Subject: Dry scroll vacuum pump for instrument makers

We supply roughing pumps to makers of mass spectrometers and electron microscopes, and we need a dry scroll vacuum pump of our own. It will rough load locks and back turbomolecular pumps, running day and night. We expect to sell 4,000 a year. This is a premium product: cost matters, but less than clean vacuum and long running.

It should displace at least 11 m³/h on any mains from 100 to 240 V, 50 or 60 Hz, single phase, from an ordinary 10 A outlet with an IEC C14 inlet. It must reach 0.01 mbar or lower. No oil or grease may meet the pumped gas. Some samples bring water vapour, which must not collect inside as liquid. It must start against a chamber full of air, and work in rooms from 10 to 40 °C.

The vacuum line comes down from above and the exhaust leaves at one side, both on KF25 flanges to ISO 2861. The pump has to fit a bay 480 mm long, 300 mm wide and 360 mm high, with the vacuum line's connector fitted. It may weigh 30 kg at most and will be lifted on one hook. It stands on a bench or is bolted down with M8 bolts. Since microscopes hang on the same line, the inlet may shake by no more than 4.5 mm/s rms.

Users start, stop and slow it by hand, or through a 15-way D connector with start, standby and a 0 to 10 V speed signal.

Our customers' technicians will change worn seals about once a year. They must be able to do so without breaking the inlet line or opening any greased bearing.

The designer's answer:

**What the brief fixes**

At 30 turns a second the pump makes 108,000 orbits an hour, so whatever flexes must be designed for endless life. No grease may meet the gas, yet a scroll needs a crank and bearings. That conflict decides the layout. The other hard limits are the 480 mm length, the 11 m³/h on any mains and the shake at the inlet.

I start with speed. A four-pole motor straight on 50 Hz mains turns at about 1,450 rpm. The scroll set below would then displace 10.2 m³/h, which misses the target. An inverter gives 1,800 rpm on every mains and also provides the speed control, so the pump gets its own drive.

**Keeping the scroll from turning, without grease in the gas**

The orbiting scroll must circle but not rotate. Three small cranks round its rim would do it, but their greased bearings would sit in the gas. A metal bellows between housing and scroll does two jobs: it bends sideways but resists twist, and it walls off the bearings. Its inside is at atmosphere and its outside at inlet vacuum.

The price is thrust. On the mean diameter of 121 mm, 1 bar gives 11,500 mm² × 0.1 N/mm² = 1,150 N; I take 1,200 N toward the fixed scroll. For a start against a full inlet I take 1,250 N the other way. Both go through a pair of angular contact bearings on the crank pin, along the shaft, and into a second pair in the housing's nose.

The bellows is 316L, 138 mm outside, 104 inside and 108 long, with 13 folds of five 0.16 mm plies. Thin plies bend easily and together hold the pressure. It is welded to two 304L flanges, each timed by two 4 mm pins and sealed by an O-ring.

**The spirals**

The throw is 4.5 mm, the spiral's pitch 17 mm and the walls 28 mm high. Two pockets close per orbit on a mean radius of 74.4 mm: 2 × 2π × 74.4 × 4.5 × 28 = 118 cm³. At 1,800 rpm that is 12.7 m³/h.

The wall is what is left of half the pitch after throw, gap and coating: 3.875 mm. It is 7.2 times as tall as it is thick, which can still be milled cleanly. The flanks are not meant to touch: nominally 0.1 mm stays between the hard anodised faces. The tips have 0.2 mm, closed by filled PTFE seals 1.7 mm wide that the gas lifts against the opposite floor.

The fixed scroll is an A356 casting with its channel milled from the solid. The orbiting one is forged 6061-T6, turned and milled.

The gas leaves at the centre through a 10 mm port under a rubber pad with 3 mm of lift. The curtain under the pad, π × 10 × 3 = 94 mm², is larger than the port's 79 mm². A second valve of the same pieces, further out on the spiral, lets dense gas out early during pump-down, so the motor doesn't compress it all the way.

Against condensation a knob admits air to a closed pocket through a 1.5 mm hole, about 15 l/min. Up to a vapour load that I have still to work out, the exhaust valve then opens before the vapour can condense. A ball check keeps pumped gas from coming back.

**One shaft, and its balance**

A framed motor of 400 W is about 220 mm long and needs a 40 mm coupling. Everything behind my bulkhead takes 150 mm, so that motor would make the pump about 544 mm long. I buy a frameless stator and rotor instead, shrink the stator into the housing and key the rotor to the crankshaft.

The orbiting parts amount to about 13.9 kg mm of unbalance. Left alone, they would shake a 26 kg pump at 13.9 × 188 / 26 = 100 mm/s peak. A sintered counterweight of 16.7 kg mm sits opposite the crank, its rim reaching forward inside the bellows to get near the scroll. A trim weight of 2.8 kg mm at the rear, on the crank's side, cancels the couple.

The housing grows more than the steel shaft: 160 mm × 12 × 10⁻⁶ × 40 K is about 0.08 mm between the bearings. The rear bearing therefore sits in a slotted carrier whose three webs flex. Two setting rings are ground to measure: the front one sets the tip gap, the rear one takes up the rotor's scatter.

**Housing, air and drive**

The housing carries the inlet, so the line stays connected when the fixed scroll comes off the front. Its vacuum room is 214 mm across inside but only 198 at the mouth, so a solid die core could not be drawn out. It is sand cast in A356 round two cores, with the seats turned in line. The end cover is sand cast too.

A bought 120 mm fan blows over the fixed scroll and back along the housing's fins. At its free flow of 135 m³/h, 450 W of heat (4.5 A at 100 V) warms the air by 10 K; at half that flow, by 20 K. Cowl, guard and knob are injection moulded, which pays at 4,000 a year and gives ribs and bosses for nothing.

The drive sits in a bay under the motor, on one aluminium sheet bent up into the control panel. The power module is clamped to that sheet through a 4 mm spreader. Bearings, fan, motor set, connectors, O-rings and the KF clamp are bought.

**Putting it together**

The stator is shrunk into the hot housing, followed by the front bearings and their lock ring. Shaft, crank bearings, orbiting scroll, counterweight and bellows go in from the front as one group, screwed to the bulkhead through the stator's 80 mm bore. Sleeve, rotor, trim weight and rear bearing follow from behind, then the end cover. The wired tray is plugged in and screwed on. The fixed scroll, with its valves and seals, slides over a long dowel that guides it before the walls mesh. Fan, guard, cowl, knob and exhaust fitting follow; the inlet's hose adaptor and clamp come last.

**Check against the brief**

- Displacement of 11 m³/h: met at 1,800 rpm, with 12.7; that the drive holds this speed on every mains is to be tested.
- 0.01 mbar: to be tested; I expect 0.007.
- No oil or grease in the gas: met; the greased bearings of shaft and crank lie inside the bellows or behind the bulkhead.
- Water vapour: air admission provided; to be tested.
- Start against a full chamber: thrust path provided; to be tested.
- 10 to 40 °C: to be tested, with the scroll temperatures.
- KF25 inlet up, exhaust sideways: met.
- 480 × 300 × 360 mm: met, 434 × 271 × 323 with the hose adaptor on the inlet; a hose on the exhaust needs more room at that side.
- 30 kg, one hook: estimated at 26 kg, to be weighed; an M8 eye on top, rated for 140 kg, carries it.
- Mains: C14 inlet, 4.5 A at most by design; the drive is to be tested from 100 to 240 V.
- Shake: estimated at 1 mm/s rms, to be tested.
- Hand and remote control: six keys and the 15-way connector provided; to be tested with the drive.
- M8 bolts: met, two open 9 mm slots at the rear.
- Yearly seals: met. Knob, exhaust fitting and cowl come off, the fan is unplugged, and the fixed scroll follows; inlet line and bearings stay.
- Running day and night: not shown yet; the life of the bearings and their grease is to be worked out, and a year's wear of the tip seals and the bellows' life are to be tested.
- Cost: not costed.

The bellows is the weak spot. I estimate its end folds at 0.84 of their fatigue limit, and it should bear 1.25 bar before it buckles sideways, against 1 bar in use. It needs a long life test. The flank gap is also tight: tolerances may take 0.05 mm of the 0.1, running deflection another 0.025, and the orbiting spiral, cut small because it runs warmer, 0.02 until it has warmed up, so a rare pump may brush at a cold start, and the run-in must find it. This stays open: before release the fixed scroll's spigot, whose play in the housing may reach 0.073 mm, must fit closer, or the gap must grow. Reaching the front and crank bearings or resetting the tip gap means taking out the rotor; I accept that in exchange for the short length.

design.py (build123d, millimetres) builds the pieces and their assembly, and ends with product, the parts list, where each made piece names the folder of its shop programs. Its other words: bodies: what moves as one, the first standing still; joins: how the copies of a body hold; joints: a tree, each at 0 in the pose drawn; holds_by: the pair that keeps a setting, or hand, or load; stops: copies that meet at the end of a range; couples: gears, screws, belts and cables; followers: pushed along until they touch; springs: their two ends; order: each copy with the way it comes from, and how far; show: about six seconds of the product at work; yearly: how many are made in a year; spec: the ratings, loads, sizes and flows of such a product; harnesses: wires and cables with their ends, holds and runs, cut to length; tolerances: datums, sizes and fits that matter, by piece. Part 1 of 4:

FILE: design.py
"""Dry scroll vacuum pump, 12.7 m3/h swept, KF25 ports.

Most pieces are drawn in the pump's frame: z along the shaft toward the fan, y up from the shaft, x to the right.
"""
from functools import cache
from math import asin, cos, degrees, hypot, radians, sin, sqrt, tan

from build123d import *

AXIS_HEIGHT = 162
PUMP = Location((0, 0, AXIS_HEIGHT), (90, 0, 0))
LOW, HIGH = (Align.CENTER, Align.CENTER, Align.MIN), (Align.CENTER, Align.CENTER, Align.MAX)
PITCH = {3: 0.5, 4: 0.7, 5: 0.8, 6: 1, 8: 1.25}
CLEAR = {3: 3.4, 4: 4.5, 5: 5.5, 6: 6.6, 8: 9}
DRAFT = tan(radians(1.2))


def polar(r, angle):
    return r * cos(radians(angle)), r * sin(radians(angle))


def circle_of(r, count, start=0):
    return [polar(r, start + 360 * k / count) for k in range(count)]


# Scroll set: a four-centre spiral whose radius grows clockwise
THROW = 4.5
SPIRAL_PITCH, FIRST_RADIUS, QUARTERS = 17, 8.5, 18
FLANK_GAP, ANODISE = 0.1, 0.025  # the gap lies between the coated flanks; half of each coat grows outward
COLD = 1 - 10 * 23.6e-6  # the orbiting spiral is cut 10 K of growth small, since it runs the warmer
WALL = SPIRAL_PITCH / 2 - THROW - FLANK_GAP - ANODISE
CHANNEL = SPIRAL_PITCH - WALL
WALL_HEIGHT, TIP_GAP = 28, 0.2
TIP_GROOVE, SEAL_WIDTH, SEAL_HEIGHT, SEAL_FLOAT = 2, 1.7, 2, 0.1  # the gas gets under the seal and lifts it
GROOVE_DEPTH = SEAL_HEIGHT + SEAL_FLOAT - TIP_GAP
PINCHES, PINCH_W, PINCH_L = (1.5, 2.5, 3.5, 4.5, 5.5), 1.6, 2.4  # pinch points grip the seal near the centre
GROOVE_SPAN, SEAL_SPAN = (0.4, QUARTERS - 0.03), (0.45, QUARTERS - 0.23)  # in quarter turns; the seal ends 25 short
TIPS_Z = 82
FLOOR_Z, PLATE_Z = TIPS_Z + WALL_HEIGHT, TIPS_Z - TIP_GAP
PLATE_R, PLATE_RIM, SCROLL_BACK_Z = 92, 6, 66
NOTCH_D, NOTCH_SHIFT, NOTCH_SPAN = 16, 5, (QUARTERS + 0.15, QUARTERS + 0.95)
HUB_R, HUB_RELIEF_D, HUB_RELIEF_Z = 37, 42, 77

# Shaft line
SHAFT_D, BEARING_D, BEARING_B = 25, 52, 15  # h5: the inner rings slide on and are clamped
BEARING_SEAT, LEAD_IN = BEARING_D - 0.03, 0.5  # P7: the load turns with the crank, so the outer rings are tight
FRONT_BEARING_Z, CRANK_BEARING_Z, REAR_BEARING_Z = -BEARING_B, 53, -186  # the middles of two back-to-back pairs; the rear bearing's back
NOSE_LIP_Z, LOCK_Z = FRONT_BEARING_Z + BEARING_B, FRONT_BEARING_Z - BEARING_B  # lip and lock ring clamp the front pair, which takes the thrust both ways
LOCK_THREAD, LOCK_PITCH, LOCK_L, LOCK_SLOT = 54, 1, 10, (5, 3)  # the slots: wide, deep
HUB_Z, NIP = CRANK_BEARING_Z - BEARING_B, 0.8  # even the narrowest pair stands proud of the hub, and the retainer clamps it
COLLAR_D, COLLAR_Z, COLLAR_T, SHOULDER_D = 42, 29, 4, 32
SPACER_BORE, HUB_BORE = SHAFT_D + 0.2, SHAFT_D + 0.03
RING_D, RING_T, WEIGHT_HUB_R = 33, 5, 20
WEIGHT_Z, WEIGHT_R, WEIGHT_RIM_R, WEIGHT_END_Z, WEIGHT_BORE = NOSE_LIP_Z + RING_T, 49, 40, 62, SHAFT_D + 0.15  # 16.7 kg mm
TRIM_T, TRIM_R = 12, 37.5
TRIM_Z = REAR_BEARING_Z + BEARING_B + RING_T
STACK, STATOR_D, STATOR_BORE, AIR_GAP, END_WINDING = 50, 120, 80, 0.5, 16
MOTOR_Z, STATOR_SEAT = TRIM_Z + TRIM_T, STATOR_D - 0.09  # shrunk in, and locked by a set screw
SLEEVE_L = LOCK_Z - MOTOR_Z - STACK
SHAFT_ENDS = (REAR_BEARING_Z + 1, CRANK_BEARING_Z + BEARING_B - 1)  # short, so that the end washers clamp the rings
KEY_W, KEY_H, KEY_SUNK, KEYWAY_TOP = 8, 7, 4, 15.8  # DIN 6885
KEYS = [(17, 20), (TRIM_Z + 21, 40)]  # middle, length
END_WASHER_D, WASHER_T, END_THREAD = 32, 4, 18
RETAINER_BORE, RETAINER_SCREWS = 45, circle_of(31.5, 4, 45)
CARRIER_D, CARRIER_RIM, CARRIER_HUB_D, CARRIER_FIT, LIP_D = 128, 4, 62, 0.08, 44
CARRIER_SLOT_R, CARRIER_SLOT_W, CARRIER_SLOT_ARC, CARRIER_SLOTS = 44, 10, 95, (90, 210, 330)  # a web lies at each boss of the end cover

# Bellows
BELLOWS_OD, BELLOWS_ID, PLY, PLIES, FOLDS = 138, 104, 0.16, 5, 13  # 1 bar inside it; by EJMA it bears 1.25 without squirm
BULKHEAD_Z, BULKHEAD_T, WELD_LIP = -58, 8, 2  # each flange's lip is as thick as the plies together
FOOT_R, FOOT_BORE, FOOT_T, FOOT_CHAMFER, FOOT_SEAL = BELLOWS_OD / 2, 64, 8, 1, (94, 2.5)
FOOT_SCREWS, FOOT_PINS = circle_of(36, 6, 30), circle_of(42, 2)  # the screws are reached through the stator's bore
HEAD_R, HEAD_T, HEAD_SCREWS, HEAD_PINS, HEAD_SEAL = 84, 4, circle_of(78, 6, 30), circle_of(78, 2, 120), (110, 2.5)
PIN_D, PIN_L, PIN_HOLES, PIN_SINK, PIN_DEPTH = 4, 10, (3.98, 4.1), 5.5, 8  # the pins time the scroll: tight in the flanges, free in housing and scroll
BELLOWS_Z = BULKHEAD_Z + FOOT_T + WELD_LIP
BELLOWS_L = SCROLL_BACK_Z - HEAD_T - WELD_LIP - BELLOWS_Z

# Housing; the small fillets of the casting are left out
REAR_Z, FRONT_Z, STOCK = -192, 85, 2
BODY = [(79, -200), (77, -170), (74, -125), (79, -75), (89, -36), (100, 0), (112, 40), (118, 68), (119.5, 93)]  # radius, z
ROOM = [(76, BULKHEAD_Z), (93, 0), (104, 40), (107, 54), (99, 66)]  # the vacuum room's wall
REGISTER_D, NOSE_D, NOSE_Z, NOSE_RELIEF_D, MOTOR_ROOM_D, SEAT_D = 198, 63, 3, 55, 114, 144
NOSE_CONE = (4, 7)  # in, along: it leads the bellows' foot, which hangs off centre, on to the nose
FIN_PITCH, FIN_TIP = 17.5, 4
FIN_WAVE = [(97, -200), (94.5, -170), (93.5, -140), (95, -108), (106, -56), (120, -3), (123, 30), (122.5, 58), (116, 82)]  # radius, z
DECK_Y, DECK_WAVE = 72, [(67, -200), (65, -170), (65.5, -140), (69, -100), (82, -50), (95, -3), (98, 30), (97, 58), (88, 82)]  # half width, z
HUMP_W, HUMP_Y, HUMP_Z = 40, 94, -160
LUG_X, LUG_Y, LUG_Z, LUG_R = 91, -54, -172, 10
EYE_Z, EYE_Y, EYE_SEAT_R = -36, 107, 11.5
INLET_X, INLET_Z, INLET_BOSS_R, INLET_BOSS_Y, INLET_SEAT_Y, INLET_RECESS_D = -54.5, 9, 23, 100, 90, 39
SCROLL_SCREWS = [polar(112, a) for a in (57, 123, 228, 312)]
DOWEL, DOWEL_D, DOWEL_HOLES = polar(112, 20), 6, (5.98, 6.1)  # tight in the housing, free in the scroll
DOWEL_L, DOWEL_SUNK = 45, 13  # it guides the scroll before the walls mesh
COVER_SCREWS = [polar(70.5, a) for a in (28, 152, 270)]
PAD_Y, PAD_X, PAD_Z, BOND_Z, STATOR_SCREW_Z = -73, 40, (-111, -67), -101, MOTOR_Z + STACK / 2  # a bright pad under the motor
MOTOR_GLAND, MOTOR_LEAD, FAN_SOCKET, FAN_LEAD, GLAND_PITCH, GLAND_SEAT_D = 16, (0, PAD_Y, -80), 12, (-55, -125, 55), 1.5, 20  # the socket faces the safe side of the drive board

# Drive bay, cast in one with the housing
BASE_Y, LIP_Y, LIP_X, NECK_X, BAY_WALL = -158, -5 * FIN_PITCH, 104, 72, 6
BASE_X, BASE_Z, LEG_X, PANEL_X, PANEL_Z = 94, (-140, 56), -98, -89, (-127, 29)
TOE_Z, TOE_Y, BULGE_X, BOLT_SLOT_X, BOLT_SLOT_Z, BOLT_SLOT_W = -156, -144, 51, 61, -147, 9
SIDE_FINS = [(-107, 108), (-117, 108), (-127, 106), (-137, 103)]  # y, reach
TRAY_Y, TRAY_T = -152, 2
TRAY_SCREWS = [(x, z) for x in (-36, 36) for z in (-143, 44)]
FEET, FOOT_H, FOOT_WEB = [(x, z) for x in (-78, 78) for z in (-141, 42)], 7, 2.8
FOOT_Y = FOOT_H - AXIS_HEIGHT
EARTH_SCREW, TOE_HOLES, TOE_HOLE_D = (-90.5, -146), [(x, -148) for x in (-77, 77)], 3.3
PANEL_RIB = (-86.2, -81, -96.5)  # x from, to, and its edge: it backs the panel and shuts the gap above it

# End cover; the small fillets of the casting are left out
COVER_Z, COVER_R, COVER_RIM_Z, COVER_PLATE, COVER_Y = -212, 104, -202, 5, (-63, 76)
WINDOW_R, COVER_BOSS_D, COVER_BOSS_H, COVER_HEAD_Z, PLUG_D = (79, 99), 21, 4, -200, 22
BADGE_L, BADGE_W, BADGE_T, BADGE_NOTCH = 59, 26, 0.8, 3.2
ARROW_R, ARROW_W, ARROW_H, ARROW_ARC, ARROWS = 18, 2.4, 0.8, 45, (65, 185, 305)  # they show how the shaft turns

# Ports: KF25 flanges to ISO 2861
KF_D, KF_RIM, KF_TAPER, KF_RECESS_D, KF_RECESS, KF_WEB, NECK_D, KF_SEAL = 40, 3, 15, 26.2, 2.5, 3.9, 27, (28, 5)
FITTING_L, FITTING_BORE, FITTING_D, FITTING_AF, FITTING_HEX = 36, 20, 38, 32, (11, 21)
PORT_THREAD, PORT_PITCH, PORT_L, PORT_DEPTH, PORT_SEAL = 26, 1.5, 11, 14, (29, 2)
ADAPTOR_L, ADAPTOR_BORE, PORT_FACE_D = 31, 24, 50
EXHAUST_X, EXHAUST_Y, EXHAUST_Z, EXHAUST_BORE = -108, -19, 128, 12

# Fixed scroll and its valves
FLANGE_R, FLANGE_Z, DRUM_R, BACK_Z, BACK_FIN_Z = 119, 97, 103, 117, 137
MAIN_SEAL, SPIGOT_R, SPIGOT_CHAMFER = (203, 3), (REGISTER_D - 0.04) / 2, 0.8  # H6/g6 in the housing's register
LEVER_ANGLES, LEVER_R, LEVER_SLOT = (166, 346), 114, (10, 2)  # slots to lever the scroll off: wide, deep
PORT_D, VALVE_SEAT_Z, VALVE_BOSS_Z, VALVE_BORE, VALVE_BOSS_R = 10, 118, 140, 28, 29
VALVE_SCREWS, VALVE_SEAL, VALVE_COVER_D, VALVE_COVER_T = circle_of(23, 3, 30), (31, 2), 54, 4  # the screws keep clear of the exhaust bore
RELIEF_TURN, RELIEF_SPREAD, RELIEF_D, RELIEF_Z = 11.1, 0.028, 3.5, 116  # a second valve blows off at high inlet pressure: 275 W of gas work at most
PAD_D, PAD_T, PAD_STEM_D, PAD_STEM_L, VALVE_LIFT, SPIGOT_D = 18, 4, 5, 10, 3, 10
BALLAST_ANGLE, KNOB_Z, BALLAST_BOSS_U, SPOOL_U, SPOOL_D = 143, 135, 108, 86, 22
BALLAST = Plane((0, 0, KNOB_Z), x_dir=(0, 0, 1), z_dir=(*polar(1, BALLAST_ANGLE), 0))  # its z, called u, runs out along the knob
METER_OFFSET, METER_D, CHECK_BALL, CHECK_BORE, CHECK_U = 6, 1.5, 5, 6, 68  # 15 l/min of ballast
SEAT_OD, SEAT_NOSE, SEAT_T, SEAT_BORE, SEAT_RECESS_D, SEAT_SQUEEZE, SPOOL_GAP = 9.4, 4.6, 5, 3, 9.5, 0.25, 0.4  # it presses with about 13 N
SEAT_U = SPOOL_U + SPOOL_GAP + SEAT_SQUEEZE - SEAT_T
DUCT_D, DUCT_U, BALLAST_PORT_D = 4.5, 44, 3.5
BALLAST_STEPS = [(SEAT_RECESS_D, SEAT_U), (CHECK_BORE, CHECK_U), (DUCT_D, DUCT_U)]  # across, floor
KEEPER_U, DETENT_U, STEM_D, STEM_FLAT, STEM_U, KNOB_TURN = 102.5, 93.5, 8, 3, 120, 75
BALLAST_BOSS_W, BALLAST_BOSS_Z, BALLAST_FACE_D, SPOOL_END_U, SPOOL_SHOULDER_D = 40, KNOB_Z + 21, 60, BALLAST_BOSS_U - 1, 11
STRAP, STRAP_T, STRAP_SCREWS = (40, 15), 2, [(0, -15.5), (0, 15.5)]  # it holds the spool down by its shoulder, close round the stem
DETENT_D, DETENT_L, DETENT_BALL = 8, 16, 4.5
KNOB_D, KNOB_U, KNOB_SKIRT, GRIP_W, GRIP_H, KNOB_HUB_U, KNOB_RING_R, KNOB_LEAD_IN = 42, 129, 11, 10, 7, 111, 13, 1
KNOB_WALL, KNOB_ROUND = 2.2, 3  # the inside corners under its rim
CLIP_T, CLIP_FIT = 0.3, 0.04  # a spring clip in the knob grips the stem

# Fan, guard and cowl
FAN_S, FAN_T, FAN_Z, FAN_BORE, FAN_HUB = 120, 25, 152, 115.6, 42  # a 120 mm fan
FAN_SCREWS = [(x, y) for x in (-52.5, 52.5) for y in (-52.5, 52.5)]
GUARD_Z, GUARD_T, GUARD_R, GUARD_PITCH = 197.5, 3, 77, 7.5
SHROUD_R, SHROUD_T = 83, 2  # it shuts the way back round the fan, to 0.8 from the cowl
COWL_WALL, INTAKE_R, LIP_Z, NOSE_FRONT_Z, RIB_T = 3, 73, 210, 216, 7.6
RIB_WALL, COWL_ROUND, SHELL_ROUND = 2.5, 1.25, 2  # inside corners and the ribs' roots; the roots of chin and hood; the wide blends are left out
DRUM = [(131.5, 50, 0), (114.5, 168, 20), (88.5, 173, -6), (81.5, LIP_Z, 5)]  # radius, z, corner (hollow if negative)
CREASE, CREASE_ANGLE = [(52, 143), (152, 116)], 50  # z, radius of the ridge
SKIRT = [(50, 100, -159, 12), (80, 97, -157.5, 24), (105, 90, -152, 36), (128, 78, -142, 44), (146, 62, -127, 44), (159, 42, -102, 30)]  # z, half width, bottom, corner
COWL_EDGE = [(200, 96), (12, 82), (8, 89), (-4, 89), (-9, 81), (-62, 73), (-96, 59.5), (-200, 59.5)]  # y, z
RIB_PLAN = [(126, 70, 0), (122.5, 177, 17), (100, 187, -12), (93, NOSE_FRONT_Z, 15)]  # radius, z, corner (hollow if negative)
SHORT_RIB_PLAN, RIB_SET_BACK = [(125, 70, 0), (120, 185, 20), (84, 198, 25)], 5.5  # two ribs stand back at the exhaust
SPRUE_HOLE = (6.5, 4)  # across, deep: the sprue is drilled out under the badge
COWL_SCREWS = [(93, 150), (-127, 125)]  # y, z of the seat
EXHAUST_HOLE_D, KNOB_HOLE_D, KNOB_HOLE_DEPTH, ACCESS_D, ACCESS_Z, HOOD_U, HOOD_R, HOOD_SLOPE = 44, 44, 15, 11, 136, 127, 26.5, 7

# Control panel and boards
KEYS_AT = [(z, -113) for z in (-72, -56, -40, -24, -8)] + [(-72, -137)]  # z, y
LAMPS_AT = [(z, -124.5) for z in (-88, -72, -56, -40, -24, -8, 8)]
KEY_D, LAMP_D, PANEL_TOP = 11, 4.5, -93
MAINS_AT, USB_AT, DSUB_AT, JACK_PITCH = (-110, -121), (-37, -138), (0, -138), 33.3
JACKS_AT = [(DSUB_AT[0] + side * JACK_PITCH / 2, DSUB_AT[1]) for side in (-1, 1)]
PANEL_POSTS, POST_L = [(-84, -102), (-32, -102), (16, -102)], 6
PANEL_BOARD, USB_NOTCH, USB_PLUG = (-92, 24, -147, -98), (16, 16.5), (-71, -140)  # z and y from, to; wide, high; z, y
BOARD_T, BOARD_X, BOARD_Z = 1.6, (-58, 84), (-122, 28)
BOARD_POSTS, BOARD_POST_L = [(x, z) for x in (-53, 73) for z in (-117, -47, 23)], 10  # the longest live pins stay 2.3 above the tray
MODULE_AT, MODULE_SIZE, PANEL_PLUG = (42, -10), (22, 38, 4), (-20, -108)
MODULE_STUDS = [(MODULE_AT[0], MODULE_AT[1] + side * 15.5) for side in (-1, 1)]
SPREADER_L, SPREADER_T = 43, BOARD_POST_L - TRAY_T - MODULE_SIZE[2]
TERMINALS = {"mains": (-50, -100), "motor": (68, -9.5), "thermistor": (8, 21), "fan": (-22, 18), "panel": (-50, 4)}  # x, z on the drive board

# Wiring
MAINS_TABS, TAB_END = {"L": (-7, -2), "N": (7, -2), "PE": (0, 2)}, 24  # IEC 60320 C14, seen from outside
EARTH_STUDS = [(-70, -116), (-12, -138)]  # x, z: the inlet's own, and one for the bond at the tray's edge, where a spanner reaches
TAG_T, TAG_L, BARREL_D, BARREL_BORE, BARREL_L, BARREL_Z = 0.8, 12, 3.4, 1.8, 5, 1.8
WINDING_LEAD_R, GLAND_H, GLAND_SEAL_L, MOTOR_BUNDLE = 48, 25, 8, 5.4  # the gland's seal is drawn shut on the sleeved leads
CLIP_POST, CLIP_TURN = (*polar(95, 247.5), BACK_FIN_Z + 2), 135  # a fin of the fixed scroll ends in a post for the fan lead's clip
P_CLIP_D, P_CLIP_W, P_CLIP_T, P_CLIP_BEND, P_CLIP_HOLE, P_CLIP_HX, P_CLIP_END = 4, 12, 0.8, 1.5, 5.3, 11, 17  # the bought clip's band
P_CLIP_LINER, P_CLIP_WIDE, P_CLIP_RUN, P_CLIP_ARC = 1.5, 14.4, 3.21, 268  # its rubber
CLIP_AXIS_Z, CLIP_LEGS, CLIP_WASHER_T = P_CLIP_D / 2 + P_CLIP_LINER + P_CLIP_T, 2 * P_CLIP_T + 0.2, 1


def arc_centre(k):
    """The centre of the spiral's k-th quarter turn: a corner of a small square."""
    return Vector(*polar(SPIRAL_PITCH / 8 * sqrt(2), 135 - 90 * k))


def spiral_point(turn, offset=0, k=None):
    """A point beside the spiral's middle line, so many quarter turns from its inner end."""
    k = int(turn) if k is None else k
    return arc_centre(k) + Vector(*polar(FIRST_RADIUS + k * SPIRAL_PITCH / 4 + offset, -90 - 90 * turn))


def spiral_arcs(start, end, offset=0):
    """The spiral's arcs from start to end: (from, middle, to, radius)."""
    spans = [(k, max(start, k), min(end, k + 1)) for k in range(int(start), int(end - 1e-9) + 1)]
    return [(*(spiral_point(t, offset, k) for t in (a, (a + b) / 2, b)), FIRST_RADIUS + k * SPIRAL_PITCH / 4 + offset) for k, a, b in spans]


def spiral_band(start, end, width, offset=0):
    """A band with round ends along the spiral."""
    outer, inner = (spiral_arcs(start, end, offset + side * width / 2) for side in (1, -1))
    with BuildSketch() as band:
        with BuildLine():
            for a, middle, b, _ in outer + inner:
                ThreePointArc(a, middle, b)
            RadiusArc(inner[0][0], outer[0][0], width / 2 + 1e-9)
            RadiusArc(outer[-1][2], inner[-1][2], width / 2 + 1e-9)
        make_face()
    return band.sketch


def spiral_crossing(k, angle):
    """Where a ray from the shaft meets the spiral's k-th quarter turn."""
    way, centre = Vector(*polar(1, angle)), arc_centre(k)
    return way * (centre.dot(way) + sqrt((FIRST_RADIUS + k * SPIRAL_PITCH / 4) ** 2 - centre.cross(way).Z ** 2))


def groove_lengths():
    """The tip groove's full-width lengths between its pinch points, in quarter turns."""
    half = lambda turn: PINCH_L / 2 / radians(90) / (FIRST_RADIUS + int(turn) * SPIRAL_PITCH / 4)
    return zip([GROOVE_SPAN[0], *[t + half(t) for t in PINCHES]], [*[t - half(t) for t in PINCHES], GROOVE_SPAN[1]])


def tip_groove_plan():
    with BuildSketch() as plan:
        add([spiral_band(*span, TIP_GROOVE) for span in groove_lengths()])
        add(spiral_band(*PINCH_SPAN, PINCH_W))
    return plan.sketch


PINCH_SPAN = (PINCHES[0] - 0.1, PINCHES[-1] + 0.1)
PORT, SUCTION, RELIEF = spiral_point(0), spiral_point(QUARTERS + 0.5), spiral_point(RELIEF_TURN)
RELIEF_PORTS = [spiral_point(RELIEF_TURN + side * RELIEF_SPREAD) for side in (-1, 1)]
BALLAST_PORT = spiral_crossing(9, BALLAST_ANGLE)  # under the duct, in pockets that are closed to inlet and exhaust


def turned(*profile):
    """A solid of revolution about z from (radius, z) corners."""
    with BuildPart() as solid:
        with BuildSketch(Plane.XZ):
            Polygon(*profile, align=None)
        revolve(axis=Axis.Z)
    return solid.part


def tube(outer, bore, z0, z1):
    return turned((bore / 2, z0), (outer / 2, z0), (outer / 2, z1), (bore / 2, z1))


def prism(plane, corners, start, end):
    """A polygon on a plane, drawn out along the plane's normal."""
    with BuildPart() as solid:
        with BuildSketch(plane.offset(start)):
            Polygon(*corners, align=None)
        extrude(amount=end - start, dir=plane.z_dir)
    return solid.part


def pilot_depth(size, depth):
    return depth + 3 * PITCH[size]


def tapped(size, depth):
    """The room of a blind tapped hole, down from z = 0."""
    core, end = (size - PITCH[size]) / 2, -pilot_depth(size, depth)
    return turned((0, 1), (size / 2, 1), (size / 2, -depth), (core, -depth), (core, end), (0, end))


def facing(point, normal):
    return Location(Plane(point, z_dir=normal))


def groove_size(seal):
    """Outside, bore and depth of a face groove that squeezes an O-ring by 23 %."""
    bore, cord = seal
    return round(bore + 2.7 * cord, 1), bore, round(0.77 * cord, 2)


def groove(seal, z, way):
    outer, bore, depth = groove_size(seal)
    return tube(outer, bore, z, z + way * depth)


PLAN = Plane((0, 0, 0), x_dir=(1, 0, 0), z_dir=(0, -1, 0))  # (x, z) corners, drawn out downward


def plan_prism(corners, top, bottom):
    return prism(PLAN, corners, -top, -bottom)


def drafted_plan(left, right, rear, front):
    """A plan whose ends draw away from the parting at x = 0."""
    return [(left, rear - left * DRAFT), (0, rear), (right, rear + right * DRAFT), (right, front - right * DRAFT), (0, front), (left, front + left * DRAFT)]


def fin_section(y, left, right, tip=FIN_TIP):
    """A fin through the housing: round at its tips, thickest on the parting."""
    r, root = tip / 2, tip / 2 + max(right, -left) * DRAFT
    with BuildSketch() as section:
        with BuildLine():
            for side in (1, -1):
                Polyline((left + r, y + side * r), (0, y + side * root), (right - r, y + side * r))
            ThreePointArc((right - r, y + r), (right, y), (right - r, y - r))
            ThreePointArc((left + r, y + r), (left, y), (left + r, y - r))
        make_face()
    return section.sketch


def wavy_fin(y, wave, tip=FIN_TIP):
    with BuildPart() as fin:
        for x, z in wave:
            with BuildSketch(Plane.XY.offset(z)):
                add(fin_section(y, -x, x, tip))
        loft()
    return fin.part


@cache
def housing_body():
    with BuildPart() as body:
        with BuildSketch(Plane.XZ):
            with BuildLine():
                Spline(*BODY)
                Polyline(BODY[0], (0, BODY[0][1]), (0, BODY[-1][1]), BODY[-1])
            make_face()
        revolve(axis=Axis.Z)
    return body.part.rotate(Axis.Z, 9)


def hump_section():
    with BuildSketch() as section:
        with Locations((0, DECK_Y)):
            Ellipse(HUMP_W / 2, HUMP_Y - DECK_Y)
            Rectangle(HUMP_W + 2, HUMP_W, align=(Align.CENTER, Align.MIN), mode=Mode.INTERSECT)
    return section.sketch


@cache
def housing_outside():
    """The casting's outer form, longer than it is machined."""
    rear, front = BASE_Z
    with BuildPart() as base:
        under, roof = BASE_Y - STOCK, LIP_Y
        add(prism(Plane.XY, [(LEG_X, under), (0, under - 2), (BASE_X, under), (BASE_X, roof), (NECK_X, roof), (NECK_X, -12), (-NECK_X, -12), (-NECK_X, roof), (LEG_X, roof)], rear - 5, front + 5))
        for y, left, right in [(LIP_Y, -LIP_X, LIP_X), (LIP_Y + FIN_PITCH, -LIP_X, LIP_X)] + [(y, -5, x) for y, x in SIDE_FINS]:
            with BuildSketch(Plane.XY.offset(rear - 5)):
                add(fin_section(y, left, right, FIN_TIP if left < -5 else 3.6))
            extrude(amount=front - rear + 10)
        add(plan_prism(drafted_plan(-120, 120, rear - 2, front + 2), 0, -170), mode=Mode.INTERSECT)
    with BuildPart() as toes:
        add(prism(Plane.XY, [(LEG_X + 1, under), (0, under - 2), (BASE_X + 1, under), (BASE_X + 1, TOE_Y), (BULGE_X, TOE_Y + 1), (BULGE_X, -45), (-BULGE_X, -45), (-BULGE_X, TOE_Y + 1), (LEG_X + 1, TOE_Y)], TOE_Z - 5, rear + 8))
        add(plan_prism([(LEG_X, rear + 4), (LEG_X, TOE_Z + 11), (-87, TOE_Z), (-6, TOE_Z - 1.7), (-3, TOE_Z - 3.6), (0, TOE_Z - 4), (3, TOE_Z - 3.6), (6, TOE_Z - 1.7), (85, TOE_Z), (BASE_X, TOE_Z + 9), (BASE_X, rear + 4), (0, rear + 7)], 0, -170), mode=Mode.INTERSECT)
    with BuildPart() as inlet:  # the boss runs out toward the parting, so that it draws
        with BuildSketch(PLAN.offset(-INLET_BOSS_Y - 5)):
            with BuildLine():
                x, z, r = INLET_X, INLET_Z, INLET_BOSS_R
                ThreePointArc((x, z + r), (x - r, z), (x, z - r))
                Polyline((x, z - r), (0, z - r - 1.5), (40, z - r), (40, z + r), (0, z + r + 1.5), (x, z + r))
            make_face()
        extrude(amount=55)
        add(prism(Plane.XY, [(-80, 40), (-80, INLET_BOSS_Y - 0.5), (-30, INLET_BOSS_Y + 0.6), (0, INLET_BOSS_Y + 1.3), (38, 78), (38, 40)], -30, 50), mode=Mode.INTERSECT)
    with BuildPart() as hump:
        with BuildSketch(Plane.XY.offset(BODY[0][1])):
            add(hump_section())
        extrude(amount=HUMP_Z - BODY[0][1] + 2)
        add(plan_prism([(-30, -210), (30, -210), (30, HUMP_Z - 3), (0, HUMP_Z), (-30, HUMP_Z - 3)], 100, 60), mode=Mode.INTERSECT)
    with BuildPart() as lugs:
        with BuildSketch(Plane.XY.offset(LUG_Z)):
            with BuildLine():
                Polyline((LUG_X, LUG_Y + LUG_R), (0, LUG_Y + LUG_R + 3), (-LUG_X, LUG_Y + LUG_R))
                for side in (1, -1):
                    RadiusArc((side * LUG_X, LUG_Y + LUG_R), (side * (LUG_X + LUG_R), LUG_Y), side * LUG_R)
                Line((-LUG_X - LUG_R, LUG_Y), (LUG_X + LUG_R, LUG_Y))
            make_face()
        revolve(axis=Axis((0, LUG_Y, LUG_Z), (1, 0, 0)))
    fins = [wavy_fin(k * FIN_PITCH, [(sqrt(r * r - (k * FIN_PITCH) ** 2), z) for r, z in FIN_WAVE]) for k in range(-3, 4)]
    with BuildPart() as outside:
        add(housing_body())
        eye_boss = facing((0, EYE_Y + STOCK, EYE_Z), (0, 1, 0)) * turned((0, 0), (EYE_SEAT_R - 1, 0), (EYE_SEAT_R + 19, -36), (0, -36))
        add([*fins, wavy_fin(DECK_Y, DECK_WAVE, 5), base.part, toes.part, inlet.part, hump.part, lugs.part, eye_boss])
    return outside.part


LOCK_SPAN = (LOCK_Z - LOCK_L - 2, LOCK_Z + 2)  # the lock ring's thread
NOSE_BORE = [(NOSE_RELIEF_D / 2, BULKHEAD_Z - BULKHEAD_T), (NOSE_RELIEF_D / 2, LOCK_SPAN[0]), *[(LOCK_THREAD / 2, z) for z in LOCK_SPAN], (BEARING_SEAT / 2, LOCK_SPAN[1] + 2)]
NOSE_END = [(NOSE_D / 2 - NOSE_CONE[0], NOSE_Z), (NOSE_D / 2, NOSE_Z - NOSE_CONE[1])]


def housing_room(stock=0):
    """The vacuum room, the nose's bore and the motor room; less stock, their sand core."""
    bore, motor_front = BEARING_SEAT / 2 - stock, BULKHEAD_Z - BULKHEAD_T
    seat = [(SEAT_D / 2 - 2, BULKHEAD_Z + stock), (SEAT_D / 2, BULKHEAD_Z)] if stock else []
    with BuildPart() as room:
        add(turned((0, REAR_Z - 12), (CARRIER_D / 2 - 3 * stock, REAR_Z - 12), (CARRIER_D / 2 - 3 * stock, REAR_Z + CARRIER_RIM), (STATOR_SEAT / 2 - stock, REAR_Z + CARRIER_RIM),
                   (STATOR_SEAT / 2 - stock, MOTOR_Z + STACK - stock), (MOTOR_ROOM_D / 2 - stock, MOTOR_Z + STACK - stock), (MOTOR_ROOM_D / 2 - stock, motor_front - stock),
                   *([(bore, motor_front - stock)] if stock else NOSE_BORE), (bore, NOSE_LIP_Z - stock), (LIP_D / 2 - stock, NOSE_LIP_Z - stock), (LIP_D / 2 - stock, NOSE_Z + stock),
                   *([(NOSE_D / 2 + stock, NOSE_Z + stock)] if stock else NOSE_END), (NOSE_D / 2 + stock, BULKHEAD_Z + stock),
                   *seat, *ROOM, (REGISTER_D / 2 - stock, ROOM[-1][1] + 3), (REGISTER_D / 2 - stock, FRONT_Z + 12), (0, FRONT_Z + 12)))
        with Locations(facing((INLET_X, INLET_SEAT_Y, INLET_Z), (0, 1, 0))):  # 7 of metal round the inlet's recess and thread
            wide, narrow = INLET_RECESS_D / 2 + 7, PORT_THREAD / 2 + 7
            add(turned((0, 20), (wide, 20), (wide, -4), (narrow, -13), (narrow, -20), (0, -20)), mode=Mode.SUBTRACT)
    return room.part


def drive_bay(past=5):
    """The room for the drive, open below and between the legs."""
    rear, front, right = BASE_Z[0] + BAY_WALL + 2, BASE_Z[1] - BAY_WALL - 2, BASE_X - BAY_WALL
    neck, bulge, roof = NECK_X - BAY_WALL, BULGE_X - BAY_WALL, LIP_Y - 4.5
    with BuildPart() as bay:
        add(plan_prism([(-neck, rear), (-bulge, rear), (-bulge, TOE_Z + BAY_WALL), (bulge, TOE_Z + BAY_WALL), (bulge, rear), (right, rear), (right, front), (-neck, front),
                        (-neck, PANEL_Z[1]), (LEG_X - past, PANEL_Z[1]), (LEG_X - past, PANEL_Z[0]), (-neck, PANEL_Z[0])], roof, BASE_Y - past))
        add(plan_prism([(-neck, rear), (-bulge, rear), (-bulge, TOE_Z + BAY_WALL), (bulge, TOE_Z + BAY_WALL), (bulge, rear), (neck, rear), (neck, front), (-neck, front)], -50, roof))
        add(housing_body(), mode=Mode.SUBTRACT)
        add(plan_prism([(x, z) for x, ends in zip(PANEL_RIB, (PANEL_Z, PANEL_Z[::-1])) for z in ends], roof, PANEL_RIB[2]), mode=Mode.SUBTRACT)
        for x, z in TRAY_SCREWS:  # bosses for the tray's screws and the feet
            with Locations((x + (4 if x > 0 else -4), BASE_Y - 50, z + (4 if z > 0 else -4))):
                Box(22, 2 * (50 + 24), 22, mode=Mode.SUBTRACT)
        for x, z in FEET:
            with Locations((x + (4 if x > 0 else -4), BASE_Y - 50, z + (4 if z > 0 else -4))):
                Box(26, 2 * (50 + 24), 26, mode=Mode.SUBTRACT)
    return bay.part


def tray_outline(gap=0):
    """(x, z) corners of the tray's floor, round the feet."""
    rear, front, right, neck, bulge = BASE_Z[0] + 11 - gap, BASE_Z[1] - 6 + gap, BASE_X - 4 + gap, NECK_X - 7 + gap, BULGE_X - 4 + gap
    first, last = PANEL_Z[0] + 0.5 - gap, PANEL_Z[1] - 0.5 + gap
    return [(PANEL_X, first), (-neck, first), (-neck, rear - 5), (-bulge, rear - 5), (-bulge, TOE_Z + 4 - gap), (bulge, TOE_Z + 4 - gap), (bulge, rear - 5), (neck, rear - 5), (neck, rear),
            (right, rear), (right, last), (neck, last), (neck, front), (-neck, front), (-neck, last), (PANEL_X, last)]


def port_room(recess=0):
    """Recess, thread and passage of a port, down from its seat."""
    core = (PORT_THREAD - PORT_PITCH) / 2
    return turned((0, 20), (INLET_RECESS_D / 2 if recess else PORT_THREAD / 2, 20), (INLET_RECESS_D / 2 if recess else PORT_THREAD / 2, 0), *([(PORT_THREAD / 2, 0)] if recess else []),
                  (PORT_THREAD / 2, -PORT_DEPTH), (core, -PORT_DEPTH), (core, -PORT_DEPTH - 2.5), (0, -PORT_DEPTH - 2.5))


REBATE_ROUND, FOOT_RECESS_D = (2, 4, 5, 7, 9, 10, 12, 13), 21  # the corners that the cutter rounds
REBATE = [(LEG_X - 10, PANEL_Z[0] - 0.2), *[(x, z - 0.2) for x, z in tray_outline(0.5)[1:2]], *tray_outline(0.5)[2:-2], *[(x, z + 0.2) for x, z in tray_outline(0.5)[-2:-1]], (LEG_X - 10, PANEL_Z[1] + 0.2)]


def make_housing():
    with BuildPart() as housing:
        add(housing_outside())
        with Locations((0, BASE_Y, REAR_Z)):
            Box(300, EYE_Y - BASE_Y + 30, FRONT_Z - REAR_Z, align=(Align.CENTER, Align.MIN, Align.MIN), mode=Mode.INTERSECT)
        add(housing_room(), mode=Mode.SUBTRACT)
        add(drive_bay(), mode=Mode.SUBTRACT)
        with BuildSketch(PLAN.offset(-TRAY_Y - TRAY_T)) as rebate:
            Polygon(*REBATE, align=None)
            fillet([rebate.vertices().sort_by_distance((*REBATE[k], 0))[0] for k in REBATE_ROUND], TRAY_CORNER)
        extrude(amount=20, dir=(0, -1, 0), mode=Mode.SUBTRACT)
        with BuildSketch(PLAN.offset(-TOE_Y - 3)):
            with Locations(*[(x, BOLT_SLOT_Z - 10) for x in (-BOLT_SLOT_X, BOLT_SLOT_X)]):
                SlotCenterToCenter(20, BOLT_SLOT_W, rotation=90)  # for M8 bench bolts
        extrude(amount=25, mode=Mode.SUBTRACT)
        with Locations(*[facing((x, FOOT_Y, z), (0, -1, 0)) for x, z in FEET]):
            Cylinder(FOOT_RECESS_D / 2, 10, align=LOW, mode=Mode.SUBTRACT)
            add(tapped(4, 6.5), mode=Mode.SUBTRACT)
        with Locations(*[facing((x, TRAY_Y + TRAY_T, z), (0, -1, 0)) for x, z in TRAY_SCREWS]):
            add(tapped(4, 10), mode=Mode.SUBTRACT)
        with Locations(facing((0, EYE_Y, EYE_Z), (0, 1, 0))):
            Cylinder(EYE_SEAT_R + 2, 5, align=LOW, mode=Mode.SUBTRACT)
            add(tapped(8, 15), mode=Mode.SUBTRACT)
        with Locations(facing((INLET_X, INLET_SEAT_Y, INLET_Z), (0, 1, 0))):
            add(port_room(recess=1), mode=Mode.SUBTRACT)
            Cylinder(FITTING_BORE / 2, 25, align=HIGH, mode=Mode.SUBTRACT)
        with Locations(*[(x, y, FRONT_Z) for x, y in SCROLL_SCREWS]):
            add(tapped(6, 14), mode=Mode.SUBTRACT)
        with Locations((*DOWEL, FRONT_Z)):
            Hole(DOWEL_HOLES[0] / 2, DOWEL_SUNK)
        with Locations(*[facing((x, y, REAR_Z), (0, 0, -1)) for x, y in COVER_SCREWS]):
            add(tapped(6, 14), mode=Mode.SUBTRACT)
        with Locations(*[(x, y, BULKHEAD_Z) for x, y in FOOT_SCREWS]):
            Hole(CLEAR[4] / 2, BULKHEAD_T + 1)
        with Locations(*[(x, y, BULKHEAD_Z) for x, y in FOOT_PINS]):
            CounterSinkHole(PIN_HOLES[1] / 2, PIN_SINK / 2, BULKHEAD_T + 1, 90)
        add(groove(FOOT_SEAL, BULKHEAD_Z, -1), mode=Mode.SUBTRACT)
        with Locations(*[facing((x, TOE_Y + 3, z), (0, 1, 0)) for x, z in TOE_HOLES]):
            Hole(TOE_HOLE_D / 2, 20)
        add(plan_prism([(-PAD_X, PAD_Z[0]), (PAD_X, PAD_Z[0]), (PAD_X, PAD_Z[1]), (-PAD_X, PAD_Z[1])], PAD_Y, PAD_Y - 12), mode=Mode.SUBTRACT)
        with Locations(facing((0, PAD_Y, BOND_Z), (0, -1, 0))):
            add(tapped(4, 8), mode=Mode.SUBTRACT)
        for size, z in ((MOTOR_GLAND, MOTOR_LEAD[2]), (6, STATOR_SCREW_Z)):
            with Locations(facing((0, PAD_Y - 4, z), (0, -1, 0))):
                Cylinder(size / 2, 23, align=HIGH, mode=Mode.SUBTRACT)
        with Locations(FAN_LEAD):
            Cylinder(GLAND_SEAT_D / 2, 4, align=LOW, mode=Mode.SUBTRACT)
            Cylinder(FAN_SOCKET / 2, 9, align=HIGH, mode=Mode.SUBTRACT)
        with BuildSketch(Plane.XY.offset(EARTH_SCREW[1] + 4.5)):  # a bright seat for the earth screw
            with Locations((EARTH_SCREW[0], TOE_Y + 3)):
                RectangleRounded(14, 8, 3)
        extrude(amount=-20, mode=Mode.SUBTRACT)
        with Locations(facing((EARTH_SCREW[0], TOE_Y - 1, EARTH_SCREW[1]), (0, 1, 0))):
            Hole(2, 15)
    return housing.part


def arrow():
    """A curved arrow whose head starts on the x axis, pointing clockwise."""
    r, w = ARROW_R, ARROW_W / 2
    with BuildSketch() as shape:
        with BuildLine():
            RadiusArc(polar(r + w, ARROW_ARC), (r + w, 0), r + w)
            Polyline((r + w, 0), (r + 2.5 * w, 0), polar(r, -20), (r - 2.5 * w, 0), (r - w, 0))
            RadiusArc((r - w, 0), polar(r - w, ARROW_ARC), w - r)
            Line(polar(r - w, ARROW_ARC), polar(r + w, ARROW_ARC))
        make_face()
    return shape.sketch


def badge_key():
    """A pip in the badge's notch, which sets it the right way up."""
    return Pos(BADGE_L / 2 - BADGE_NOTCH / 2, 0) * turned((0, -0.5), (1.4, -0.5), (1, BADGE_T), (0, BADGE_T))


REAR_BADGE, FRONT_BADGE = Location((0, 3 * FIN_PITCH, COVER_Z), (0, 180, 0)), Pos(0, 0, NOSE_FRONT_Z + 0.5)

@cache
def cover_casting():
    """The end cover as cast; it parts on its outer face."""
    low, high = COVER_Y
    face, depth = Plane.XY.offset(COVER_Z), REAR_Z + STOCK - COVER_Z
    with BuildPart() as cover:
        with BuildSketch(face):
            Circle(COVER_R)
            with Locations((0, (low + high) / 2)):
                Rectangle(2 * COVER_R, high - low, mode=Mode.INTERSECT)
            with Locations((0, low + LUG_R)):
                SlotCenterToCenter(2 * LUG_X, 2 * LUG_R)
            Polygon((-50, low), (0, low - 14), (50, low), align=None)
        extrude(amount=COVER_RIM_Z - COVER_Z, taper=2)
        with BuildPart():  # the stubs of the housing's fins, flaring to the rim
            add(turned((0, COVER_RIM_Z), (COVER_R - 2, COVER_RIM_Z), (FIN_WAVE[0][0] - 1, REAR_Z + STOCK), (0, REAR_Z + STOCK)))
            add(prism(Plane.YZ, [(-2 * FIN_PITCH - 2.8, COVER_RIM_Z), (high - 0.35, COVER_RIM_Z), (high - 0.75, REAR_Z + STOCK), (-2 * FIN_PITCH - 2.3, REAR_Z + STOCK)], -110, 110), mode=Mode.INTERSECT)
        with BuildPart():
            add(turned((0, COVER_Z), (WINDOW_R[0] - 1.5, COVER_Z), (WINDOW_R[0] - 2.3, REAR_Z + STOCK), (0, REAR_Z + STOCK)))
            add(prism(Plane.YZ, [(low - 13, COVER_Z), (high - 3, COVER_Z), (high - 3.8, REAR_Z + STOCK), (low - 12.2, REAR_Z + STOCK)], -110, 110), mode=Mode.INTERSECT)
        with BuildSketch(face):
            add(hump_section())
        with BuildSketch(face.offset(depth)):
            add(Pos(0, DECK_Y + 0.7) * scale(Pos(0, -DECK_Y) * hump_section(), 0.93, about=(0, 0, 0), mode=Mode.PRIVATE))
        loft()
        with BuildPart(mode=Mode.SUBTRACT):  # air windows between the fins
            add(turned((WINDOW_R[0] + 0.4, COVER_Z), (WINDOW_R[1], COVER_Z), (WINDOW_R[1] + 0.3, COVER_RIM_Z), (COVER_R + 5, COVER_RIM_Z), (COVER_R + 5, REAR_Z + 3), (WINDOW_R[0] - 0.4, REAR_Z + 3)))
            bands = [(k * FIN_PITCH + 2.5, (k + 1) * FIN_PITCH - (2.5 if k < 3 else 1)) for k in range(-2, 4)]
            add(Part() + [prism(Plane.YZ, [(a, COVER_Z - 1), (b, COVER_Z - 1), (b + 0.8, REAR_Z + 4), (a - 0.8, REAR_Z + 4)], -120, 120) for a, b in bands], mode=Mode.INTERSECT)
        add(turned((0, COVER_Z + COVER_PLATE), (68, COVER_Z + COVER_PLATE), (69.5, REAR_Z + 3), (0, REAR_Z + 3)), mode=Mode.SUBTRACT)
        with Locations(*COVER_SCREWS):
            r = COVER_BOSS_D / 2
            add(turned((0, COVER_Z - COVER_BOSS_H), (r - 2, COVER_Z - COVER_BOSS_H), (r, COVER_Z), (r - 0.8, REAR_Z + STOCK), (0, REAR_Z + STOCK)))
        with BuildSketch(Plane(face.origin, x_dir=(-1, 0, 0), z_dir=(0, 0, -1))):  # ribs on the face
            for k, gap in ((3, 34), (2, 0), (1, 23), (0, 29), (-1, 23), (-2, 0), (-3, 0)):
                reach = sqrt((COVER_R - 3) ** 2 - (k * FIN_PITCH) ** 2)
                with Locations(*([((reach + gap) / 2 * side, k * FIN_PITCH) for side in (1, -1)] if gap else [(0, k * FIN_PITCH)])):
                    SlotOverall(reach - gap if gap else 2 * reach, 4.8)
        extrude(amount=2.5, taper=18)
        add(turned((0, COVER_Z - 2), (23, COVER_Z - 2), (26, COVER_Z), (0, COVER_Z)))
        with BuildSketch(Plane((0, 0, COVER_Z - 2), x_dir=(-1, 0, 0), z_dir=(0, 0, -1))):
            for angle in ARROWS:
                add(arrow(), rotation=angle)
        extrude(amount=ARROW_H, taper=15)
        add(REAR_BADGE * badge_key())
        add(turned((0, COVER_Z + 1), (17, COVER_Z + 1), (19, COVER_Z + COVER_PLATE), (0, COVER_Z + COVER_PLATE)), mode=Mode.SUBTRACT)
    return cover.part


def make_end_cover():
    with BuildPart() as cover:
        add(cover_casting())
        split(bisect_by=Plane.XY.offset(REAR_Z), keep=Keep.BOTTOM)
        with Locations(*[facing((x, y, COVER_Z - COVER_BOSS_H), (0, 0, -1)) for x, y in COVER_SCREWS]):
            CounterBoreHole(CLEAR[6] / 2, 5.5, COVER_HEAD_Z - COVER_Z + COVER_BOSS_H)
        Hole(PLUG_D / 2)
    return cover.part


def cowl_drum(wall):
    """The dome, and the ring round the fan."""
    with BuildPart() as drum:
        with BuildSketch(Plane.XZ):
            with BuildLine():
                corners = [(0, DRUM[0][1]), *[(r - wall, z - wall * (k > 0)) for k, (r, z, _) in enumerate(DRUM)], (0, LIP_Z - wall)]
                FilletPolyline(*corners, radius=[0, *[corner and abs(corner - wall) for _, _, corner in DRUM], 0], close=True)
            make_face()
        revolve(axis=Axis.Z)
    return drum.part.rotate(Axis.Z, -90)


def cowl_crease(angle, wall):
    """A low roof at the cowl's shoulder, under which the air leaves."""
    with BuildPart() as crease:
        for z, r in CREASE:
            with BuildSketch(Plane.XY.offset(z)):
                Polygon((r - 1.1 * wall, 0), (r - 1.1 * wall - 16, 42), (60, 0), (r - 1.1 * wall - 16, -42), align=None)
                if wall:
                    fillet(vertices().sort_by(Axis.X)[-1], COWL_WALL)
        loft(ruled=True)
    return crease.part.rotate(Axis.Z, angle)


def cowl_skirt(wall):
    with BuildPart() as skirt:
        for k, (z, x, bottom, corner) in enumerate(SKIRT):
            with BuildSketch(Plane.XY.offset(z - wall * k / (len(SKIRT) - 1) * 0.85)):
                inset = wall * (1 - 0.45 * (k / (len(SKIRT) - 1)) ** 2)
                with Locations((0, -10)):
                    RectangleRounded(2 * (x - inset), -10 - bottom - inset, corner - inset, align=(Align.CENTER, Align.MAX))
        loft()
    return skirt.part


def knob_hood(wall):
    """A hood from the cowl's edge to the knob; the valve's stem passes under it."""
    r, top = HOOD_R - wall, Plane(BALLAST.location * Pos(0, 0, HOOD_U - wall) * Rot(0, HOOD_SLOPE, 0))
    with BuildPart() as hood:
        with BuildSketch(BALLAST.offset(95)):
            with BuildLine():
                FilletPolyline((-80, -r - 4), (r, -r), (r - 0.8, r - 2), (-80, r + 1), radius=[0, r - 2, 12 - wall, 0], close=True)
            make_face()
        extrude(amount=50)
        split(bisect_by=top, keep=Keep.BOTTOM)
        split(bisect_by=Plane(BALLAST.location * Pos(0, -r - 3, HOOD_U - wall - 2.5) * Rot(16, 1.5, 0)), keep=Keep.BOTTOM)
        if wall:
            fillet(hood.faces().filter_by(lambda face: face.normal_at().dot(BALLAST.z_dir) > 0.9).edges(), COWL_ROUND)
    return hood.part


def cowl_rib(level, wall):
    """A rib round the nose; less a wall, the slot that cores it out."""
    y, half, rear = level * FIN_PITCH, RIB_T / 2 - wall, RIB_PLAN[0][1]
    rows = RIB_PLAN if abs(level) < 3 else SHORT_RIB_PLAN
    right = [(sqrt(r * r - y * y) - wall, z - wall, corner and abs(corner - wall)) for r, z, corner in rows]
    left = [(-x + (RIB_SET_BACK if level in (0, -1) and k < 2 else 0), z, corner) for k, (x, z, corner) in enumerate(right)]
    plan, flare = right + left[::-1], (NOSE_FRONT_Z - rear) * tan(radians(0.6))
    with BuildPart() as rib:
        with BuildSketch(PLAN.offset(-y - 8)):
            with BuildLine():
                FilletPolyline(*[p[:2] for p in plan], radius=[p[2] for p in plan], close=True)
            make_face()
        extrude(amount=16, dir=(0, -1, 0))
        add(prism(Plane.YZ, [(y - half - flare, rear - 4), (y + half + flare, rear - 4), (y + half, NOSE_FRONT_Z + 1), (y - half, NOSE_FRONT_Z + 1)], -140, 140), mode=Mode.INTERSECT)
        fillet([e for flank in rib.faces().sort_by(SortBy.AREA)[-2:] for e in flank.edges() if e.center().Z > rear + 1], 3.2 - 0.9 * wall)
    return rib.part


def badge_pad(wall):
    """The badge's seat across the three middle ribs."""
    foot = LIP_Z - COWL_WALL - 2 - wall
    with BuildPart() as pad:
        with BuildSketch(Plane.XY.offset(NOSE_FRONT_Z + 0.5 - wall)):
            SlotOverall(BADGE_L + 3.7 - 2 * wall, BADGE_W + 3.7 - 2 * wall)
        extrude(amount=foot - NOSE_FRONT_Z - 0.5 + wall, taper=-1)
        if wall:
            fillet(pad.edges().group_by(Axis.Z)[-1], COWL_ROUND)
    return pad.part


def cowl_behind():
    """All that lies behind the cowl's edge: the mould parts here."""
    return prism(Plane.YZ, [*COWL_EDGE, (-200, 20), (200, 20)], -190, 190)


def cowl_screw_seats(wall):
    with BuildPart() as seat:
        add(turned((0, 3 - wall), (4.8 + wall, 3 - wall), (5.6 + wall, 40), (0, 40)))
        fillet(seat.edges().sort_by(Axis.Z)[0], 0.5)
    return [Pos(0, y, z) * seat.part for y, z in COWL_SCREWS]


def cowl_holes():
    with BuildPart() as holes:
        add(cowl_screw_seats(0))
        for y, z in COWL_SCREWS:
            add(Pos(0, y, z) * turned((0, -1), (CLEAR[5] / 2, -1), (CLEAR[5] / 2 + 0.1, 4), (0, 4)))
        with Locations(*SCROLL_SCREWS):
            add(turned((0, ACCESS_Z), (ACCESS_D / 2 - 0.4, ACCESS_Z), (ACCESS_D / 2 + 0.2, 170), (0, 170)))
        with Locations(*[BALLAST.location * Pos(0, v, HOOD_U) * Rot(0, HOOD_SLOPE, 0) * Pos(x, 0) for x, v in ((HOOD_R + 4.5, 0), (HOOD_R - 3, 19))]):
            Box(15, 1.2, 1.4)  # the knob's two marks
    return holes.part


def blended(body, pieces, radius):
    """The pieces on the body, their roots rounded as far as the intake."""
    with BuildPart() as joined:
        add(body)
        add(pieces)
        fillet([e for e in joined.edges(Select.NEW) if hypot(e.center().X, e.center().Y) > INTAKE_R + 1], radius)
    return joined.part


def cowl_outside():
    """Dome, chin, hood and ribs, less the holes that the cavity forms."""
    lip, rear = LIP_Z - COWL_WALL, Plane.XY.offset(COWL_EDGE[-1][1] - COWL_WALL)
    with BuildPart() as dome:
        add(cowl_drum(0))
        add(turned((0, lip), (INTAKE_R - 0.3, lip), (INTAKE_R + 0.5, LIP_Z + 1), (0, LIP_Z + 1)), rotation=(0, 0, -90), mode=Mode.SUBTRACT)
        split(bisect_by=rear)
    half = blended(dome.part.split(Plane.ZX), cowl_rib(0, 0).split(Plane.ZX), COWL_ROUND)
    with BuildPart() as shell:
        add(blended(half + half.mirror(Plane.ZX), [cowl_skirt(0).split(rear), knob_hood(0).split(rear)], SHELL_ROUND))
        add(cowl_crease(CREASE_ANGLE, 0))
        add(cowl_holes(), mode=Mode.SUBTRACT)
    with BuildPart() as outside:
        add(blended(shell.part, [cowl_rib(level, 0) for level in (-3, -2, -1, 1, 2, 3)], COWL_ROUND))
        add([badge_pad(0), FRONT_BADGE * badge_key()])
    return outside.part


def cowl_room():
    """The room inside the cowl, which the core forms."""
    with BuildPart() as room:
        add([cowl_drum(COWL_WALL), cowl_skirt(COWL_WALL), knob_hood(COWL_WALL), cowl_crease(CREASE_ANGLE, COWL_WALL)])
        add(cowl_screw_seats(COWL_WALL), mode=Mode.SUBTRACT)
        fillet(room.edges(Select.NEW), COWL_WALL / 4)
        add([*(cowl_rib(level, RIB_WALL) for level in range(-3, 4)), badge_pad(2.7)])
    return room.part


def cowl_slide():
    """The slide that forms the exhaust's hole."""
    return facing((0, EXHAUST_Y, EXHAUST_Z), (-1, 0, 0)) * turned((0, 100), (EXHAUST_HOLE_D / 2 - 0.3, 100), (EXHAUST_HOLE_D / 2 + 1.2, 185), (0, 185))


def make_cowl():
    with BuildPart() as cowl:
        add(cowl_outside())
        add(cowl_room(), mode=Mode.SUBTRACT)
        add([cowl_behind(), cowl_slide()], mode=Mode.SUBTRACT)
        with Locations(BALLAST.offset(KNOB_U)):
            Hole(KNOB_HOLE_D / 2, KNOB_HOLE_DEPTH)
        with Locations(FRONT_BADGE):
            Hole(SPRUE_HOLE[0] / 2, SPRUE_HOLE[1])
    return cowl.part


def make_fixed_scroll_blank():
    """The fixed scroll's back as cast: fins, ducts, bosses and posts."""
    cone = lambda r, top, foot=FLANGE_Z - 2: turned((0, foot), (r + 0.03 * (top - foot), foot), (r, top), (0, top))
    with BuildPart() as fin:
        with BuildSketch(Plane.XY.offset(BACK_Z - 1)):
            with Locations((72, 0)):
                SlotOverall(58, 6)
        extrude(amount=BACK_FIN_Z - BACK_Z + 1, taper=2.5)
    with BuildPart() as ducts:
        for y, angle, x0, x1, width, top in ((-EXHAUST_Y, 180, 0, 90, 22, VALVE_BOSS_Z - 1), (-EXHAUST_Y, 180, 84, -EXHAUST_X + STOCK, 38, EXHAUST_Z + 18.5),
                                             (0, BALLAST_ANGLE, 20, 80, 15, KNOB_Z + 2), (0, BALLAST_ANGLE, 74, 90, 30, KNOB_Z + 14),
                                             (0, BALLAST_ANGLE, 84, BALLAST_BOSS_U + STOCK, BALLAST_BOSS_W, BALLAST_BOSS_Z), (0, 270, 95, 125, 8, BACK_Z + 3)):
            with BuildSketch(Plane.XY.offset(top)):
                with Locations(Rot(0, 0, angle) * Pos((x0 + x1) / 2, y)):
                    RectangleRounded(x1 - x0, width, 3)
            extrude(amount=(FLANGE_Z - 3 if x1 < FLANGE_R else TIPS_Z - STOCK) - top, taper=-1.5)
        add(prism(Plane.YZ, [(EXHAUST_Y - 25, EXHAUST_Z + 5), (EXHAUST_Y - 5, EXHAUST_Z + 25), (EXHAUST_Y - 25, EXHAUST_Z + 25)], EXHAUST_X - 5, -80), mode=Mode.SUBTRACT)  # room for the cowl
        with BuildSketch(Plane.XY.offset(VALVE_BOSS_Z + STOCK)):  # one boss for both valves
            SlotCenterPoint((PORT + RELIEF) / 2, RELIEF, 2 * VALVE_BOSS_R)
        extrude(amount=FLANGE_Z - VALVE_BOSS_Z, taper=-1.7)
    with BuildPart() as blank:
        add(turned((0, TIPS_Z - STOCK), (FLANGE_R, TIPS_Z - STOCK), (FLANGE_R - 0.4, FLANGE_Z), (DRUM_R + 0.6, FLANGE_Z), (DRUM_R, BACK_Z), (0, BACK_Z)))
        add([ducts.part, *[Rot(0, 0, a) * fin.part for a in (0, 67.5, 90, 112.5, 166, 247.5, 270, 292.5, 337.5)],
             *[Pos(x, y) * cone(6.5, FAN_Z + STOCK) for x, y in FAN_SCREWS], *[Pos(0, y) * cone(7, z + STOCK, TIPS_Z - STOCK) for y, z in COWL_SCREWS],
             Pos(CLIP_POST[:2]) * cone(6.5, CLIP_POST[2] + STOCK, BACK_Z - 1)])
    return blank.part


def ballast_room():
    """Spool bore, rubber seat's recess, check valve and duct, along the knob's axis."""
    return [BALLAST.location * s for s in (Pos(0, 0, SPOOL_U) * Cylinder(SPOOL_D / 2, 30, align=LOW), *[Pos(-METER_OFFSET, 0, u) * Cylinder(d / 2, SPOOL_U + 1 - u, align=LOW) for d, u in BALLAST_STEPS])]


SPIGOT = [(SPIGOT_R - SPIGOT_CHAMFER, TIPS_Z), (SPIGOT_R, TIPS_Z + SPIGOT_CHAMFER), (SPIGOT_R, FRONT_Z)]
